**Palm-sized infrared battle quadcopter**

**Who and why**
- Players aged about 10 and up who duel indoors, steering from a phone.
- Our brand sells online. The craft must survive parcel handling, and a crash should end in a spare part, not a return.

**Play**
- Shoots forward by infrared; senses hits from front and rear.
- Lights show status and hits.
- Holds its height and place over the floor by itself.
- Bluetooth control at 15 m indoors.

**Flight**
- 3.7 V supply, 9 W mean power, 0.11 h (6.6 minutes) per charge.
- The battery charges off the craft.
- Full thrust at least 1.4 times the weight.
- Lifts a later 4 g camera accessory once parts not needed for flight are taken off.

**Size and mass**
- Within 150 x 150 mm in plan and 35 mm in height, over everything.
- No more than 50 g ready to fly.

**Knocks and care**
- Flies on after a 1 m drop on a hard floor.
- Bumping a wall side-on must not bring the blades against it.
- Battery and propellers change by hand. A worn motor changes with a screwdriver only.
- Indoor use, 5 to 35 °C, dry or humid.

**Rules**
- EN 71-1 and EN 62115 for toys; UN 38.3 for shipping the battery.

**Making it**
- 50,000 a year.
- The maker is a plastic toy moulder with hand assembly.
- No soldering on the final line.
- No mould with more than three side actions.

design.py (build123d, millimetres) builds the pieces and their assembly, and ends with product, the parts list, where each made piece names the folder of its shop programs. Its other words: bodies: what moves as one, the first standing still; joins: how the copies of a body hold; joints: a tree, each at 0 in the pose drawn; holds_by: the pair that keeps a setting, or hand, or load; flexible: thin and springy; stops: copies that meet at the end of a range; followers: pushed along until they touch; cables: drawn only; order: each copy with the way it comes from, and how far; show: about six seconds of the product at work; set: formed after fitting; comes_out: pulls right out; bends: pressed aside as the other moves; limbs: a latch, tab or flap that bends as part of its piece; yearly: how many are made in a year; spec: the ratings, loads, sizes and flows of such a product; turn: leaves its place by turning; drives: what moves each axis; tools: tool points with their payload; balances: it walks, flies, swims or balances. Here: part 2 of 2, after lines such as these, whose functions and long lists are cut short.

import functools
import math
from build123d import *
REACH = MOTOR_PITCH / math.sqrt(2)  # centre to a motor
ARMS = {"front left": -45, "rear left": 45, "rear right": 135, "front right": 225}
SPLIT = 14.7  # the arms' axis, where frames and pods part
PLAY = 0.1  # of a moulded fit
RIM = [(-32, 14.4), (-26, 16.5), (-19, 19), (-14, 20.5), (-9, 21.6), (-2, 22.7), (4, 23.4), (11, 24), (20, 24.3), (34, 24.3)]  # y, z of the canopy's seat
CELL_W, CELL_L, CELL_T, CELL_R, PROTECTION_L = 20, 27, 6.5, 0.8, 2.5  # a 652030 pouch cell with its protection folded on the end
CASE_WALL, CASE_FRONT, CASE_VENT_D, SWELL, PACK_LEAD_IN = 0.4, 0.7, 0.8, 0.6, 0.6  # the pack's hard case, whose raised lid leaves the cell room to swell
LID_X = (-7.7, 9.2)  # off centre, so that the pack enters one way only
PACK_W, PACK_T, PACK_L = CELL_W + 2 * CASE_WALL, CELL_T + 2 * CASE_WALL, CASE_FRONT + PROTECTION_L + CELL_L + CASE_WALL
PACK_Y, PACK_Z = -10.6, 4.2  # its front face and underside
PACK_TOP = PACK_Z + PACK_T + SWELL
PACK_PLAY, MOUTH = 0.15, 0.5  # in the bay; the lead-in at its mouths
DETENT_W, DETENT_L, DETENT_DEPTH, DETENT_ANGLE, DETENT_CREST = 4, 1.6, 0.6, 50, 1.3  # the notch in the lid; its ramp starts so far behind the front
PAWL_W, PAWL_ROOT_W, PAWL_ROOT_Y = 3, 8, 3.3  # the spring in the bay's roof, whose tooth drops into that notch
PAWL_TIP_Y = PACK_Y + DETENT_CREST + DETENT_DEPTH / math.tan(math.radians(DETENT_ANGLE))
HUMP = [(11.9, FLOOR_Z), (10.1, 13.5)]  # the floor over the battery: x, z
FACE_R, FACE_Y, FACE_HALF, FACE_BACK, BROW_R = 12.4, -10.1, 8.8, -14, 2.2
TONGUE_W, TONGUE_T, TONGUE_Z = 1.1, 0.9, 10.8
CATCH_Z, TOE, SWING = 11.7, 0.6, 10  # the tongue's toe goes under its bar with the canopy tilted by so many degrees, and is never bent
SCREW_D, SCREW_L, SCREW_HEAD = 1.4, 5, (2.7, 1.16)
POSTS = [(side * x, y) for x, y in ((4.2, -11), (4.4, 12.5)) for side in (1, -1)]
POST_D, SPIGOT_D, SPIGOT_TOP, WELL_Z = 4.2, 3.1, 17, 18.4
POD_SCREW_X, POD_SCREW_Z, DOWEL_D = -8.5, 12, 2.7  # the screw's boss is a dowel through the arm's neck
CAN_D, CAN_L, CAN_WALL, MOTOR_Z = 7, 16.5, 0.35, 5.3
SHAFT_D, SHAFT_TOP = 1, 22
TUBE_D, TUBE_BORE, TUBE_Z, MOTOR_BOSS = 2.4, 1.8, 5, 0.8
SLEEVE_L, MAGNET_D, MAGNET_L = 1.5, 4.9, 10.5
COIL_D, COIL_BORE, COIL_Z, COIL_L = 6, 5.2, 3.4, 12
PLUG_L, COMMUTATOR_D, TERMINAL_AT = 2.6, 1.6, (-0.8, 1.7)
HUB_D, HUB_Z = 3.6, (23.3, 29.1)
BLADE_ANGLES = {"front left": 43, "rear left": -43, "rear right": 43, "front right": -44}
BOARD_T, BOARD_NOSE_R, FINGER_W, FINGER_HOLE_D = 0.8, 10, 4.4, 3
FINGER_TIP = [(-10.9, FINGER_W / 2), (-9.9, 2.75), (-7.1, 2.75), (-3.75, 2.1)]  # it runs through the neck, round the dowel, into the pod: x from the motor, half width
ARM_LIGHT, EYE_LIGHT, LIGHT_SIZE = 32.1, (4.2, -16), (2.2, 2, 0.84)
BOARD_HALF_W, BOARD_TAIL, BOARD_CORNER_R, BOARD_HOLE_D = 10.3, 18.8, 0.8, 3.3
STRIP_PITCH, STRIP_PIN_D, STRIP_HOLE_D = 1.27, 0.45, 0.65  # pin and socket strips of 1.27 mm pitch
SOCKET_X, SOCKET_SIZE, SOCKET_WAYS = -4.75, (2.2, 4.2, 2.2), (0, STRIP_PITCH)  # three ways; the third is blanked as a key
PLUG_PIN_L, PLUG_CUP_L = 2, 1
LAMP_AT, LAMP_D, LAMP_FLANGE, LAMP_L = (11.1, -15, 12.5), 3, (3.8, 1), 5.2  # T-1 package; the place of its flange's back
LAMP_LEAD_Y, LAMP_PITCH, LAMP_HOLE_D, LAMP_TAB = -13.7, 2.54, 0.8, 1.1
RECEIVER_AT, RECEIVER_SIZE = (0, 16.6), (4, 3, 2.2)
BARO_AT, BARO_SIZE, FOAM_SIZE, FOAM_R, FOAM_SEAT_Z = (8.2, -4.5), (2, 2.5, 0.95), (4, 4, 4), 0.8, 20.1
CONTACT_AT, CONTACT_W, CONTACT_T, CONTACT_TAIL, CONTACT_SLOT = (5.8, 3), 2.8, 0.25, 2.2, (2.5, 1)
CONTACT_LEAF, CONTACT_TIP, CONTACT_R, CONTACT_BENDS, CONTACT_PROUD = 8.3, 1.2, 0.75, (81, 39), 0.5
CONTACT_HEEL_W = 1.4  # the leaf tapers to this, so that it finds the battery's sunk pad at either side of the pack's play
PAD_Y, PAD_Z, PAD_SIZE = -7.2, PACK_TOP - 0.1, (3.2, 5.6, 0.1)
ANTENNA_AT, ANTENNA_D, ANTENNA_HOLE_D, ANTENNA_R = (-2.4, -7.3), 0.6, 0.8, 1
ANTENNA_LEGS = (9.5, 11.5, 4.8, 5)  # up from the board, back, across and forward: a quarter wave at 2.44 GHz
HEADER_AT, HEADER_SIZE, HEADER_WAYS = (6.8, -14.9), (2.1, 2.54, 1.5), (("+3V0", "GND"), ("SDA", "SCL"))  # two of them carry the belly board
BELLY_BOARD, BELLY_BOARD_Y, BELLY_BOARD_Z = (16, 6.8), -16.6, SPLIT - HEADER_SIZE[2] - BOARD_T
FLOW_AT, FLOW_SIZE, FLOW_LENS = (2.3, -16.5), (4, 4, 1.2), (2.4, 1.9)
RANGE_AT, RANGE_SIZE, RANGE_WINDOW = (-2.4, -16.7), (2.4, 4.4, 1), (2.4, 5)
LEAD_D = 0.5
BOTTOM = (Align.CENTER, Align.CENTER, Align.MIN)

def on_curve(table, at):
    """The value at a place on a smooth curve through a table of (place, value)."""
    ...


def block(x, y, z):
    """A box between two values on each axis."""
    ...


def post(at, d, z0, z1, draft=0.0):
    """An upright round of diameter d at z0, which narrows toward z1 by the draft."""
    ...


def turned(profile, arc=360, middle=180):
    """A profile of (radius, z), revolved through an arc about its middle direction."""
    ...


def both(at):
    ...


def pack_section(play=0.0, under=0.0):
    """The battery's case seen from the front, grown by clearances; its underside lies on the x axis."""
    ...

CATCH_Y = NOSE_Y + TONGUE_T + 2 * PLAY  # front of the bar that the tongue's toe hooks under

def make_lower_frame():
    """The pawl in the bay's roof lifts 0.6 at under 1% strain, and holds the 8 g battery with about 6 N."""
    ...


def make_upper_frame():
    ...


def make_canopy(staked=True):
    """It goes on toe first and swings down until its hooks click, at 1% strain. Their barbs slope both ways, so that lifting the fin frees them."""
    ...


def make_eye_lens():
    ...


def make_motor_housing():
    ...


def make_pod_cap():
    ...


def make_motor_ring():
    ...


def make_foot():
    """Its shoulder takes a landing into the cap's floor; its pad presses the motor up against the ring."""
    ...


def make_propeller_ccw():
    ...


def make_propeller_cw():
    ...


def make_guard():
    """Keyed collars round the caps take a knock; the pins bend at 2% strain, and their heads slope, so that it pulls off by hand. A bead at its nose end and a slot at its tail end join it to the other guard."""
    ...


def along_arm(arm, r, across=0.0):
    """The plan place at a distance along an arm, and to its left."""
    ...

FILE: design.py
def board_outline():
    """The corners of the main board, from the nose round the left side."""
    nose = [(BOARD_NOSE_R * math.sin(a), FACE_Y - BOARD_NOSE_R * math.cos(a)) for a in map(math.radians, range(9, 55, 15))]
    w = FINGER_W / 2

    def finger(arm, start, end):
        tip = [along_arm(arm, REACH + x, side * half) for side in (-1, 1) for x, half in FINGER_TIP[::-side]]
        return [along_arm(arm, start, -w), *tip, along_arm(arm, end, w)]

    half = nose + finger("front left", 20.4, 14) + [(BOARD_HALF_W, -1)] + finger("rear left", BOARD_HALF_W * math.sqrt(2) - w, 18) + [(8, BOARD_TAIL)]
    return half + [(-x, y) for x, y in half[::-1]]


def socket_holes(arm):
    return [along_arm(arm, REACH + SOCKET_X, across) for across in SOCKET_WAYS]


def dowel_holes():
    return [along_arm(arm, REACH + POD_SCREW_X) for arm in ARMS]


def lamp_holes(side):
    return [(side * LAMP_AT[0] + k * LAMP_PITCH / 2, LAMP_LEAD_Y) for k in (-1, 1)]


def header_holes(side):
    return [(side * HEADER_AT[0], HEADER_AT[1] + k * STRIP_PITCH / 2) for k in (-1, 1)]


def light_places():
    """Place and angle of each light, in the order of their chain: both eyes, then round the arms."""
    return [(at, 0) for at in both(EYE_LIGHT)[::-1]] + [(along_arm(arm, ARM_LIGHT), angle) for arm, angle in ARMS.items()]


def main_board_face():
    with BuildSketch() as face:
        Polygon(*board_outline(), align=None)
        fillet(vertices(), BOARD_CORNER_R)
    return face.face()


def make_main_board():
    holes = [(BOARD_HOLE_D, POSTS), (FINGER_HOLE_D, dowel_holes()), (LAMP_HOLE_D, lamp_holes(1) + lamp_holes(-1)), (ANTENNA_HOLE_D, [ANTENNA_AT]),
             (STRIP_HOLE_D, [at for arm in ARMS for at in socket_holes(arm)] + header_holes(1) + header_holes(-1))]
    with BuildPart() as board:
        extrude(main_board_face(), BOARD_T)
        for d, places in holes:
            with Locations(*places):
                Hole(d / 2)
        with BuildSketch():
            with Locations(*both(CONTACT_AT)):
                SlotOverall(*CONTACT_SLOT)
        extrude(amount=BOARD_T, mode=Mode.SUBTRACT)
    return board.part


def on_belly_board(at):
    """A plan place of the craft on the belly board, which lies parts down."""
    return -at[0], at[1] - BELLY_BOARD_Y


def belly_board_face():
    with BuildSketch() as face:
        Rectangle(*BELLY_BOARD)
        chamfer(vertices().group_by(Axis.Y)[0], 3)
        fillet(vertices(), BOARD_CORNER_R)
    return face.face()


def make_belly_board():
    with BuildPart() as board:
        extrude(belly_board_face(), BOARD_T)
        with Locations(*map(on_belly_board, header_holes(1) + header_holes(-1))):
            Hole(STRIP_HOLE_D / 2)
    return board.part


def contact_leg():
    """The straight length under the board that brings the contact's heel down on the battery's pad."""
    slope, mid = math.radians(90 - CONTACT_BENDS[0]), CONTACT_R + CONTACT_T / 2
    drop = mid * math.cos(slope) + CONTACT_LEAF * math.sin(slope) + mid * (1 - math.cos(slope)) + CONTACT_T / 2
    return SPLIT - PAD_Z - drop


def make_battery_contact():
    """Its narrow heel presses on the battery's pad with about 0.7 N. Its origin is where the tail enters the board's underside."""
    mid, top = CONTACT_R + CONTACT_T / 2, BOARD_T + CONTACT_PROUD
    slope = math.radians(90 - CONTACT_BENDS[0])
    knee = -mid * (1 - math.sin(slope))
    heel = knee - CONTACT_LEAF * math.cos(slope)
    with BuildPart() as contact:
        with BuildSketch(Plane.YZ):
            with BuildLine():
                last = Line((0, top), (0, -contact_leg()))
                for angle, length in zip(CONTACT_BENDS, (CONTACT_LEAF, CONTACT_TIP)):
                    bend = JernArc(last @ 1, last % 1, mid, -angle)
                    last = PolarLine(bend @ 1, length, direction=bend % 1)
            trace(line_width=CONTACT_T)
        extrude(amount=CONTACT_W / 2, both=True)
        with BuildSketch():
            edge = [(CONTACT_HEEL_W / 2, heel - 2 * CONTACT_TIP), (CONTACT_HEEL_W / 2, heel), (CONTACT_W / 2, knee), (CONTACT_W / 2, CONTACT_T)]
            Polygon(*edge, *[(-x, y) for x, y in edge[::-1]], align=None)
        extrude(amount=SPLIT - PACK_Z, both=True, mode=Mode.INTERSECT)
        add([block((side * CONTACT_TAIL / 2, side * CONTACT_W), (-1, 1), (0, top)) for side in (1, -1)], mode=Mode.SUBTRACT)
    return contact.part


ANTENNA_TAIL = BOARD_T + 0.6


def make_antenna():
    """It rises through the deck's window into the canopy, clear of battery and boards. Its origin is where it leaves the main board's top."""
    up, back, across, forward = ANTENNA_LEGS
    with BuildPart() as wire:
        with BuildLine():
            FilletPolyline((0, 0, -ANTENNA_TAIL), (0, 0, up), (0, back, up), (across, back, up), (across, back - forward, up), radius=ANTENNA_R)
        with BuildSketch(Plane.XY.offset(-ANTENNA_TAIL)):
            Circle(ANTENNA_D / 2)
        sweep()
    return wire.part


def make_foam_pad():
    """It shades the barometer from light and wash. It is stuck under the deck; its bare, open face lies lightly on the sensor's port."""
    with BuildPart() as foam:
        with BuildSketch():
            RectangleRounded(*FOAM_SIZE[:2], FOAM_R)
        extrude(amount=FOAM_SIZE[2])
    return foam.part


# ---- The bought motor, standing on z = 0
def tube(d, bore, z0, z1):
    return turned([(bore / 2, z0), (d / 2, z0), (d / 2, z1), (bore / 2, z1)])


def make_motor_can():
    r, top = CAN_D / 2, CAN_L + MOTOR_BOSS
    with BuildPart() as can:
        with BuildSketch(Plane.XZ):
            Polygon((r - CAN_WALL, 0), (r, 0), (r, CAN_L), (TUBE_D / 2, CAN_L), (TUBE_D / 2, top), (TUBE_BORE / 2, top), (TUBE_BORE / 2, TUBE_Z), (TUBE_D / 2, TUBE_Z),
                    (TUBE_D / 2, CAN_L - CAN_WALL), (r - CAN_WALL, CAN_L - CAN_WALL), align=None)
            fillet(vertices().group_by(Axis.X)[-1], 0.3)
        revolve()
    return can.part


def make_motor_magnet():
    return tube(MAGNET_D, TUBE_D, TUBE_Z, TUBE_Z + MAGNET_L)


def make_motor_bearing():
    return tube(TUBE_BORE, SHAFT_D + 0.04, 0, SLEEVE_L)


def make_motor_end_plug():
    """With its thrust seat, two brushes and two terminals."""
    r = CAN_D / 2 - CAN_WALL
    with BuildPart() as plug:
        add(turned([(0, 0), (r, 0), (r, PLUG_L), (r - 0.7, PLUG_L), (r - 0.7, 1), (0, 1)]))
        add([block((-2.6, 0.6), (side * (COMMUTATOR_D / 2 + 0.02), side * (COMMUTATOR_D / 2 + 0.14)), (1.7, 2.4)) for side in (1, -1)])
        add([post((TERMINAL_AT[0], side * TERMINAL_AT[1]), 0.6, 0, -0.7) for side in (1, -1)])
    return plug.part


def make_motor_shaft():
    with BuildPart() as shaft:
        add(post((0, 0), SHAFT_D, 1.03, SHAFT_TOP))
        chamfer(shaft.edges().filter_by(GeomType.CIRCLE), 0.15)
    return shaft.part


def make_motor_winding():
    """The hollow winding on its disc and commutator."""
    hub, bore, outer, top = COMMUTATOR_D / 2, COIL_BORE / 2, COIL_D / 2, COIL_Z + COIL_L
    return turned([(SHAFT_D / 2, 1.4), (hub, 1.4), (hub, COIL_Z), (outer, COIL_Z), (outer, top), (bore, top), (bore, TUBE_Z - 0.1), (bore - 0.2, TUBE_Z - 0.6),
                   (hub, TUBE_Z - 0.6), (hub, TUBE_Z - 0.05), (SHAFT_D / 2, TUBE_Z - 0.05)])


# ---- Other bought parts
def make_screw():
    head_d, head_t = SCREW_HEAD
    with BuildPart() as screw:
        with BuildSketch(Plane.XZ):
            Polygon((0, -SCREW_L), (0.15, -SCREW_L), (SCREW_D / 2, 1.12 - SCREW_L), (SCREW_D / 2, 0), (head_d / 2, 0), (head_d / 2, head_t), (0, head_t), align=None)
            fillet(vertices().sort_by_distance((head_d / 2, head_t, 0))[0], 0.5)
        revolve()
        with Locations((0, 0, head_t)):
            for angle in (0, 90):
                Box(1.5, 0.3, 1.2, rotation=(0, 0, angle), mode=Mode.SUBTRACT)
    return screw.part


def make_motor_socket():
    """It hangs under the main board; z = 0 is the board's underside."""
    deep, wide, high = SOCKET_SIZE
    with BuildPart() as socket:
        add(block((-deep / 2, deep / 2), (-wide / 2, wide / 2), (-high, 0)))
        add([post((0, y), STRIP_PIN_D - 0.02, -high, PLUG_PIN_L + 0.1 - high) for y in SOCKET_WAYS], mode=Mode.SUBTRACT)
        add([post((0, y), STRIP_PIN_D, 0, BOARD_T + 0.5) for y in SOCKET_WAYS])
    return socket.part


def make_motor_plug():
    """Its pins point up from z = 0; the motor's leads are soldered in its cups."""
    deep, wide, high = SOCKET_SIZE
    with BuildPart() as plug:
        add(block((-deep / 2, deep / 2), (-wide / 2, wide / 2), (-high, 0)))
        add([post((0, y), STRIP_PIN_D, 0, PLUG_PIN_L) for y in SOCKET_WAYS] + [post((0, y), 0.7, -high, -high - PLUG_CUP_L) for y in SOCKET_WAYS])
    return plug.part


def make_board_header():
    """Its spacer stands on the belly board and under the main board."""
    with BuildPart() as header:
        Box(*HEADER_SIZE, align=BOTTOM)
        add([post((0, k * STRIP_PITCH / 2), STRIP_PIN_D, -BOARD_T - 0.5, HEADER_SIZE[2] + BOARD_T + 0.5) for k in (-1, 1)])
    return header.part


def lamp():
    """A T-1 package that looks along -y, with its leads formed upward into the main board."""
    (flange_d, flange_t), r = LAMP_FLANGE, LAMP_D / 2
    back, rise = LAMP_LEAD_Y - LAMP_AT[1], SPLIT + BOARD_T + 0.3 - LAMP_AT[2]
    with BuildPart() as package:
        with BuildSketch():
            with BuildLine():
                Polyline((0, -LAMP_L), (0, 0), (flange_d / 2, 0), (flange_d / 2, -flange_t), (r, -flange_t), (r, r - LAMP_L))
                RadiusArc((r, r - LAMP_L), (0, -LAMP_L), r)
            make_face()
        revolve(axis=Axis.Y)
        for x in (-LAMP_PITCH / 2, LAMP_PITCH / 2):
            add([block((x - 0.22, x + 0.22), (0, back + 0.22), (-0.22, 0.22)), block((x - 0.22, x + 0.22), (back - 0.22, back + 0.22), (0, rise))])
    return package.part


def make_ir_emitter():
    return lamp()


def make_ir_photodiode():
    return lamp()


def make_ir_receiver():
    """It looks along -y."""
    wide, deep, high = RECEIVER_SIZE
    with BuildPart() as receiver:
        Box(wide, deep, high, align=BOTTOM)
        with Locations((0, -deep / 2 + 0.2, high / 2)):
            Sphere(0.9)
    return receiver.part


def chip(size):
    with BuildPart() as package:
        Box(*size, align=BOTTOM)
    return package.part


def make_light():
    return chip(LIGHT_SIZE)


def make_barometer():
    return chip(BARO_SIZE)


def make_height_sensor():
    return chip(RANGE_SIZE)


def make_flow_sensor():
    with BuildPart() as sensor:
        Box(*FLOW_SIZE, align=BOTTOM)
        add(post((0, 0), FLOW_LENS[0], FLOW_SIZE[2], FLOW_SIZE[2] + FLOW_LENS[1]))
    return sensor.part


def battery_slice(front, length):
    """A length of the room inside the pack's case."""
    with BuildPart() as body:
        with BuildSketch(Plane.XZ.offset(-front)):
            with Locations((0, CASE_WALL)):
                RectangleRounded(CELL_W, CELL_T, CELL_R, align=(Align.CENTER, Align.MIN))
        extrude(amount=-length)
    return body.part


def make_battery_holder():
    """A welded case all round the cell, with a vent in its front. Its origin is the middle of its lower front edge."""
    (left, right), top, cell = LID_X, PACK_TOP - PACK_Z, CASE_FRONT + PROTECTION_L
    with BuildPart() as holder:
        with BuildSketch(Plane.XZ):
            add(pack_section())
        extrude(amount=-PACK_L)
        with BuildSketch(Plane.XZ):
            with Locations((0, top / 2)):
                RectangleRounded(PACK_W - 2 * PACK_LEAD_IN, top - 2 * PACK_LEAD_IN, CELL_R + CASE_WALL - PACK_LEAD_IN)
        extrude(amount=-PACK_L, taper=-45, mode=Mode.INTERSECT)
        add([battery_slice(CASE_FRONT, PROTECTION_L + CELL_L), block((left + CASE_WALL, right - CASE_WALL), (cell, cell + CELL_L), (PACK_T / 2, top - CASE_WALL))], mode=Mode.SUBTRACT)
        with BuildSketch(Plane.YZ):
            Polygon((DETENT_CREST, top), (PAWL_TIP_Y - PACK_Y, top - DETENT_DEPTH), (DETENT_CREST + DETENT_L - 0.4, top - DETENT_DEPTH), (DETENT_CREST + DETENT_L + 0.2, top), align=None)
        extrude(amount=DETENT_W / 2, both=True, mode=Mode.SUBTRACT)
        with Locations(*[(x, PAD_Y - PACK_Y, PAD_Z - PAD_SIZE[2] - PACK_Z) for x, _ in both(CONTACT_AT)]):
            Box(*PAD_SIZE[:2], 1, align=BOTTOM, mode=Mode.SUBTRACT)
        with Locations(Plane.XZ.shift_origin((0, 0, top - 2))):
            Hole(CASE_VENT_D / 2, CASE_FRONT)
    return holder.part


def make_battery_cell():
    return battery_slice(CASE_FRONT + PROTECTION_L, CELL_L)


def make_battery_protection():
    return battery_slice(CASE_FRONT, PROTECTION_L)


def make_battery_pad():
    return chip(PAD_SIZE)


# ---- Places
PODS = {arm: Rot(0, 0, angle) * Pos(REACH, 0) for arm, angle in ARMS.items()}
HANDS = {"front left": -1, "rear left": 1, "rear right": -1, "front right": 1}  # 1: anticlockwise from above
BOARD_TOP = SPLIT + BOARD_T

if __name__ == "__main__":
    pods = list(PODS.values())
    motors = [place * Pos(0, 0, MOTOR_Z) for place in pods]
    hubs = {arm: Pos(place.position) * Rot(0, 0, BLADE_ANGLES[arm]) for arm, place in PODS.items()}
    sockets = [place * Pos(SOCKET_X, 0, SPLIT) for place in pods]
    parts_down = Rot(0, 180, 0)
    housing, cap, ring, foot, guard, screw = make_motor_housing(), make_pod_cap(), make_motor_ring(), make_foot(), make_guard(), make_screw()
    clockwise, anticlockwise = make_propeller_cw(), make_propeller_ccw()
    can, magnet, sleeve, end_plug, shaft, winding = make_motor_can(), make_motor_magnet(), make_motor_bearing(), make_motor_end_plug(), make_motor_shaft(), make_motor_winding()
    socket, plug, header, contact, pad, light = make_motor_socket(), make_motor_plug(), make_board_header(), make_battery_contact(), make_battery_pad(), make_light()
    assembly = Compound(children=[
        Pos(0, 0, 0) * make_lower_frame(),  # Lower frame-1
        Pos(0, 0, 0) * make_upper_frame(),  # Upper frame-1
        Pos(0, 0, 0) * make_canopy(),  # Canopy-1
        Pos(0, 0, 0) * make_eye_lens(),  # Eye lens-1
        *[place * housing for place in pods],  # Motor housing
        *[place * cap for place in pods],  # Pod cap
        *[place * ring for place in pods],  # Motor ring
        *[place * foot for place in pods],  # Foot
        *[Rot(0, 0, angle) * guard for angle in (0, 180)],  # Guard
        *[hubs[arm] * clockwise for arm in ARMS if HANDS[arm] < 0],  # Propeller CW
        *[hubs[arm] * anticlockwise for arm in ARMS if HANDS[arm] > 0],  # Propeller CCW
        *[place * can for place in motors],  # Motor can
        *[place * magnet for place in motors],  # Motor magnet
        *[place * Pos(0, 0, z) * sleeve for place in motors for z in (TUBE_Z, CAN_L + MOTOR_BOSS - SLEEVE_L)],  # Motor bearing
        *[place * end_plug for place in motors],  # Motor end plug
        *[place * shaft for place in motors],  # Motor shaft
        *[place * winding for place in motors],  # Motor winding
        *[place * Pos(POD_SCREW_X, 0, POD_SCREW_Z) * parts_down * screw for place in pods],  # Screw
        *[Pos(*at, WELL_Z) * screw for at in POSTS],  # Screw
        Pos(0, 0, SPLIT) * make_main_board(),  # Main board-1
        *[place * socket for place in sockets],  # Motor socket
        *[place * Pos(0, 0, -SOCKET_SIZE[2]) * plug for place in sockets],  # Motor plug
        *[Pos(*at, SPLIT) * contact for at in both(CONTACT_AT)],  # Battery contact
        Pos(*ANTENNA_AT, BOARD_TOP) * make_antenna(),  # Antenna-1
        Pos(*LAMP_AT) * make_ir_emitter(),  # IR emitter-1
        Pos(*both(LAMP_AT)[1]) * make_ir_photodiode(),  # IR photodiode-1
        Pos(*RECEIVER_AT, BOARD_TOP) * Rot(0, 0, 180) * make_ir_receiver(),  # IR receiver-1
        *[Pos(*at, BOARD_TOP) * Rot(0, 0, angle) * light for at, angle in light_places()],  # Light
        Pos(*BARO_AT, BOARD_TOP) * make_barometer(),  # Barometer-1
        Pos(*BARO_AT, FOAM_SEAT_Z - FOAM_SIZE[2]) * make_foam_pad(),  # Foam pad-1
        *[Pos(*at, BELLY_BOARD_Z + BOARD_T) * header for at in both(HEADER_AT)],  # Board header
        Pos(0, BELLY_BOARD_Y, BELLY_BOARD_Z + BOARD_T) * parts_down * make_belly_board(),  # Belly board-1
        Pos(*FLOW_AT, BELLY_BOARD_Z) * parts_down * make_flow_sensor(),  # Flow sensor-1
        Pos(*RANGE_AT, BELLY_BOARD_Z) * parts_down * make_height_sensor(),  # Height sensor-1
        Pos(0, PACK_Y, PACK_Z) * make_battery_holder(),  # Battery holder-1
        Pos(0, PACK_Y, PACK_Z) * make_battery_cell(),  # Battery cell-1
        Pos(0, PACK_Y, PACK_Z) * make_battery_protection(),  # Battery protection-1
        *[Pos(x, PAD_Y, PAD_Z - PAD_SIZE[2]) * pad for x, _ in both(CONTACT_AT)],  # Battery pad
    ])


# ---- The product
def motor_lead(arm, side):
    """From a terminal under the motor, up the cap's duct, to a cup of the plug."""
    (x, y), way_y = TERMINAL_AT, SOCKET_WAYS[side > 0]
    low, cup = MOTOR_Z - 0.45, SPLIT - 2 * SOCKET_SIZE[2] - PLUG_CUP_L
    way = [((x, side * y, low), (-1, -0.3 * side, 0)), ((-3, side * 0.8, low + 0.05), (-1, -0.4 * side, 0.2)), ((-4.25, side * 0.4, 6.6), (-0.15, 0.1, 1)), ((SOCKET_X, way_y, cup), (0, 0, 1))]
    turn = ARMS[arm]
    return [["frame", list((Vector(p) + Vector(REACH, 0)).rotate(Axis.Z, turn)), list(Vector(d).normalized().rotate(Axis.Z, turn))] for p, d in way]


def propeller_of(k, arm):
    return f"Propeller {'CCW' if HANDS[arm] > 0 else 'CW'}-{(k + 1) // 2}"


def motor_of(k):
    return [f"Motor {part}-{k}" for part in ("can", "magnet", "end plug", "shaft", "winding")] + [f"Motor bearing-{2 * k - n}" for n in (1, 0)]


ROTORS = list(enumerate(ARMS, 1))
UP, DOWN, REAR = [0, 0, 1], [0, 0, -1], [0, 1, 0]
GREY, RED = "#48484a plastic", "#d0202a plastic"
MOTOR = "coreless brushed DC motor 7 x 16.5 mm, 3.7 V, 1.2 A, 50000 rpm, 1 mm shaft"
BATTERY = "lithium polymer battery pack 652030, 3.7 V 300 mAh 20C in a closed hard case, with protection circuit and thermistor"
BATTERY_PARTS = ["Battery holder-1", "Battery cell-1", "Battery protection-1", "Battery pad-1", "Battery pad-2"]
LEAD_COLOURS = {-1: ("red", "blue"), 1: ("white", "black")}
ON_MAIN_BOARD = [f"Light-{k}" for k in range(1, 7)] + ["IR receiver-1", "Barometer-1", "Antenna-1"]
HEADERS = ["Board header-1", "Board header-2"]
UNDER_MAIN_BOARD = [f"Motor socket-{k}" for k in range(1, 5)] + ["Battery contact-1", "Battery contact-2", "IR emitter-1", "IR photodiode-1", *HEADERS]

product = {
    "name": "Palm-sized infrared battle quadcopter",
    "yearly": 50000,
    "pieces": {
        "Lower frame": {"folder": "lower_frame", "material": "PC-ABS", "finish": GREY},
        "Upper frame": {"folder": "upper_frame", "material": "PC-ABS", "finish": GREY},
        "Canopy": {"folder": "canopy", "material": "ABS", "finish": GREY, "set": True},
        "Eye lens": {"folder": "eye_lens", "material": "PC", "finish": "#ff8a8a plastic"},
        "Motor housing": {"folder": "motor_housing", "material": "PA6", "finish": GREY},
        "Pod cap": {"folder": "pod_cap", "material": "PA6", "finish": GREY},
        "Motor ring": {"folder": "motor_ring", "material": "TPE", "finish": RED},
        "Foot": {"folder": "foot", "material": "TPE", "finish": RED},
        "Guard": {"folder": "guard", "material": "PA6", "finish": GREY},
        "Propeller CW": {"folder": "propeller_cw", "material": "PA6", "finish": GREY},
        "Propeller CCW": {"folder": "propeller_ccw", "material": "PA6", "finish": GREY},
        "Main board": {"folder": "main_board", "material": "FR4", "finish": "green"},
        "Belly board": {"folder": "belly_board", "material": "FR4", "finish": "green"},
        "Battery contact": {"folder": "battery_contact", "material": "phosphor bronze", "finish": "gold", "flexible": True},
        "Antenna": {"folder": "antenna", "material": "brass C260", "finish": "tin"},
        "Foam pad": {"folder": "foam_pad", "material": "foam", "finish": "black foam"},
        "Motor can": {"bought": MOTOR, "material": "steel", "finish": "nickel", "grams": 1.05},
        "Motor magnet": {"bought": MOTOR, "material": "neodymium", "finish": "nickel", "grams": 1.05},
        "Motor bearing": {"bought": MOTOR, "material": "sintered bronze", "finish": "bronze", "grams": 0.02},
        "Motor end plug": {"bought": MOTOR, "material": "PA6", "finish": "#d8c8a0 plastic", "grams": 0.1},
        "Motor shaft": {"bought": MOTOR, "material": "stainless steel 420", "finish": "steel", "grams": 0.13},
        "Motor winding": {"bought": MOTOR, "material": "copper", "finish": "copper", "grams": 0.45},
        "Screw": {"bought": "TAPPING 1.4x5", "finish": "blackened steel"},
        "Light": {"bought": "RGB LED WS2812B-2020, 3.7 V, 0.02 W in red", "material": "epoxy", "finish": "#ff3030 plastic", "grams": 0.01},
        "Motor socket": {"bought": "turned-pin socket strip, 3 ways at 1.27 mm pitch, 3 A, keyed by a blanked way", "material": "PA6", "finish": "black plastic", "grams": 0.04},
        "Motor plug": {"bought": "turned-pin plug strip with solder cups, 3 ways at 1.27 mm pitch, 3 A, keyed by an empty way", "material": "PA6", "finish": "black plastic", "grams": 0.04},
        "Board header": {"bought": "pin header, 2 pins at 1.27 mm pitch, 1.5 mm spacer", "material": "PA6", "finish": "black plastic", "grams": 0.02},
        "IR emitter": {"bought": "infrared LED 3 mm, 940 nm, 1.3 V, 0.06 W", "material": "epoxy", "finish": "clear", "grams": 0.1},
        "IR photodiode": {"bought": "PIN photodiode 3 mm, 940 nm", "material": "epoxy", "finish": "clear", "grams": 0.1},
        "IR receiver": {"bought": "infrared receiver module 38 kHz, 3 V", "material": "epoxy", "finish": "black plastic", "grams": 0.05},
        "Barometer": {"bought": "BMP280 pressure sensor, 3 V", "material": "steel", "finish": "steel", "grams": 0.01},
        "Flow sensor": {"bought": "optical flow sensor module with lens, 3 V, I2C", "material": "acrylic", "finish": "black plastic", "grams": 0.06},
        "Height sensor": {"bought": "VL53L0X infrared range sensor, 3 V", "material": "epoxy", "finish": "black plastic", "grams": 0.02},
        "Battery holder": {"bought": BATTERY, "material": "PC", "finish": "#2c2c2e plastic", "grams": 1},
        "Battery cell": {"bought": BATTERY, "material": "lithium polymer cell", "finish": "#2c2c2e plastic", "grams": 6.8},
        "Battery protection": {"bought": BATTERY, "material": "FR4", "finish": "green", "grams": 0.2},
        "Battery pad": {"bought": BATTERY, "material": "brass", "finish": "gold", "grams": 0.01},
    },
    "bodies": {
        "frame": ["Lower frame-1"],
        **{f"{arm} rotor": [propeller_of(k, arm), f"Motor shaft-{k}", f"Motor winding-{k}"] for k, arm in ROTORS},
        "battery": BATTERY_PARTS,
    },
    "joins": [
        ["Canopy-1", "Eye lens-1", "stake"], ["Canopy-1", "Upper frame-1", "snap"], ["Foam pad-1", "Upper frame-1", "glue"],
        *[[part, "Main board-1", "solder"] for part in ON_MAIN_BOARD + UNDER_MAIN_BOARD],
        *[[part, "Belly board-1", "solder"] for part in ("Flow sensor-1", "Height sensor-1", *HEADERS)],
        *[join for k, arm in ROTORS for join in (
            [propeller_of(k, arm), f"Motor shaft-{k}", "press"], [f"Motor can-{k}", f"Motor housing-{k}", "press"], [f"Pod cap-{k}", f"Motor housing-{k}", "snap"],
            [f"Guard-{(k + 1) // 2}", f"Motor housing-{k}", "snap"], [f"Foot-{k}", f"Pod cap-{k}", "snap"],
            [f"Motor plug-{k}", f"Motor socket-{k}", "press"])],  # the socket's spring contacts grip the pins
    ],
    "joints": [
        *[{"name": arm, "type": "hinge", "on": "frame", "moves": f"{arm} rotor", "at": [*along_arm(arm, REACH), HUB_Z[0]], "axis": [0, 0, HANDS[arm]]} for arm in ARMS],
        {"name": "battery", "type": "slide", "on": "frame", "moves": "battery", "at": [0, PACK_Y, PACK_Z + PACK_T / 2], "axis": REAR, "range": [0, 34], "comes_out": True,
         "holds_by": ["Lower frame-1", "Battery holder-1"]},
    ],
    "limbs": [{"name": "pawl", "of": "Lower frame-1", "box": [[-PAWL_ROOT_W / 2 - 1, PAWL_TIP_Y - PLAY / 2, PACK_TOP - DETENT_DEPTH - PLAY], [PAWL_ROOT_W / 2 + 1, PAWL_ROOT_Y, HUMP[1][1] + PLAY]],
               "at": [0, PAWL_ROOT_Y, (PACK_TOP + PACK_PLAY + HUMP[1][1]) / 2], "axis": [-1, 0, 0], "range": [0, 3.5]}],
    "followers": [{"joint": "pawl", "between": ["Lower frame-1", "Battery holder-1"], "toward": -1}],
    "stops": [{"joint": "battery", "at": 0, "between": ["Battery holder-1", "Lower frame-1"]}],
    "bends": [[f"Battery contact-{k}", part] for k in (1, 2) for part in ("Battery holder-1", f"Battery pad-{k}")],
    # Direct drive; the winding has 1.04 ohm and 0.71 mN m/A. Hovering: 19,500 rpm, 0.47 mN m and 0.8 A a rotor, 2.4 A from the battery.
    # Full throttle: 24,300 rpm, 0.73 mN m, 1.2 A and 16 g of thrust a rotor, 1.54 times the weight. The peak is the current limit, 1.35 A
    "drives": [{"joint": arm, "by": [f"Motor can-{k}", f"Motor shaft-{k}"], "rated": 0.00073, "peak": 0.00085, "speed": 146000} for k, arm in ROTORS],
    "tools": [{"on": "Upper frame-1", "at": [0, 0, on_curve(RIM, 0)], "payload_kg": 0.004}],  # the camera kit, which flies in place of the canopy; the guards stay on
    "balances": True,  # it flies
    # Rails. VBAT: the battery, 3.7 V, 6 A at most, cut by its own protection; through the two bronze contacts into the main board's planes. Pushing it in switches on.
    #   +3V0: the TLV75530 regulator, 0.5 A, for the processor and radio, the sensors and the game receivers.
    # Motors: one H-bridge of 5 A MOSFETs each on VBAT, over a 25 milliohm shunt that the processor reads in every pulse. It holds a motor to 1.2 A, and to 1.35 A
    #   for moments (5.4 A for all four); a start or a blocked rotor draws 2.9 A in shortened pulses.
    #   Tracks along the board's finger, a 3 A socket and plug inside the pod, and two leads of 30 AWG reach the motor. No brakes or encoders.
    # Flow and height sensors: on the belly board, by two headers (+3V0 and ground; I2C). Gyroscope and barometer: on the main board's I2C.
    # Lights: six RGB LEDs on the main board, on VBAT.
    #   The rear receiver looks through the tail's window.
    # Stop: the app's command, a lost link, a low cell, or a shunt that shows a blocked rotor for 0.3 s drops the bridges' gates, which resistors also hold low in reset.
    "cables": [{"d": LEAD_D, "finish": f"{colour} plastic", "through": motor_lead(arm, side)} for arm in ARMS for side, colour in zip((1, -1), LEAD_COLOURS[HANDS[arm]])],

    "order": [
        *[step for k, _ in ROTORS for step in (
            {"group": f"housing {k}", "steps": [{"put": [f"Motor housing-{k}"]}, {"put": [f"Motor ring-{k}"], "from": DOWN, "travel": 14}]},
            {"group": f"motor {k}", "steps": [{"put": motor_of(k)}, {"put": [f"Motor plug-{k}"], "from": DOWN, "travel": 12}]},
            {"group": f"cap {k}", "steps": [{"put": [f"Pod cap-{k}"]}, {"put": [f"Foot-{k}"], "from": UP, "travel": 22}]})],
        {"group": "belly board", "steps": [{"put": ["Belly board-1"]}, {"put": ["Flow sensor-1", "Height sensor-1"], "from": DOWN, "travel": 5}]},
        # Both boards and the lamps are soldered on the bench into one rigid unit, which is tested whole and lifts out again
        {"group": "boards", "steps": [
            {"put": ["Main board-1"]},
            {"put": ON_MAIN_BOARD, "from": UP, "travel": 6},
            {"put": UNDER_MAIN_BOARD, "from": DOWN, "travel": 6},
            {"put": ["@belly board"], "from": DOWN, "travel": 8}]},
        {"group": "deck", "steps": [{"put": ["Upper frame-1"]}, {"put": ["Foam pad-1"], "from": DOWN, "travel": 10}]},
        {"group": "canopy", "steps": [{"put": ["Canopy-1"]}, {"put": ["Eye lens-1"], "path": [[0, 3, -3], [0, 0, -14]]}]},
        {"put": ["Lower frame-1"]},
        {"put": ["@boards"], "from": UP, "travel": 20},
        {"put": ["@deck"], "from": UP, "travel": 16},
        {"put": [f"Screw-{k}" for k in range(5, 9)], "from": UP, "travel": 16},
        # A motor goes up into its housing together with its plug, in full view. It is changed with one screw out and the cap off
        *[step for k, _ in ROTORS for step in (
            {"put": [f"@housing {k}"], "from": UP, "travel": 16},
            {"put": [f"@motor {k}"], "from": DOWN, "travel": 24},
            {"put": [f"@cap {k}"], "from": DOWN, "travel": 18},
            {"put": [f"Screw-{k}"], "from": DOWN, "travel": 16})],
        {"put": ["@canopy"], "turn": {"at": [0, CATCH_Y - TONGUE_T / 2, CATCH_Z], "axis": [1, 0, 0], "angle": SWING}, "path": [[0, -TOE - PLAY, 0], [0, 0, 20]]},
        *[{"put": [f"Guard-{k}"], "from": DOWN, "travel": 30} for k in (1, 2)],
        {"put": [propeller_of(k, arm) for k, arm in ROTORS], "from": UP, "travel": 8},
        {"put": BATTERY_PARTS, "from": REAR, "travel": 34},
    ],
    "show": [
        {"move": {"battery": 20}, "seconds": 0.6},
        {"move": {"battery": 0}, "seconds": 0.6},
        {"light": True, "seconds": 0.4},
        {"move": {arm: 540 for arm in ARMS}, "seconds": 1.2},
        {"move": {arm: 3600 for arm in ARMS}, "seconds": 2, "steady": True},
        {"move": {arm: 5400 + 360 * HANDS[arm] for arm in ARMS}, "seconds": 1.2, "steady": True},  # one diagonal runs faster: it yaws
    ],
    "spec": {"size": [135, 135, None], "grams": 41.5, "volts": 3.7, "watts": 9, "run_hours": 0.11},
}
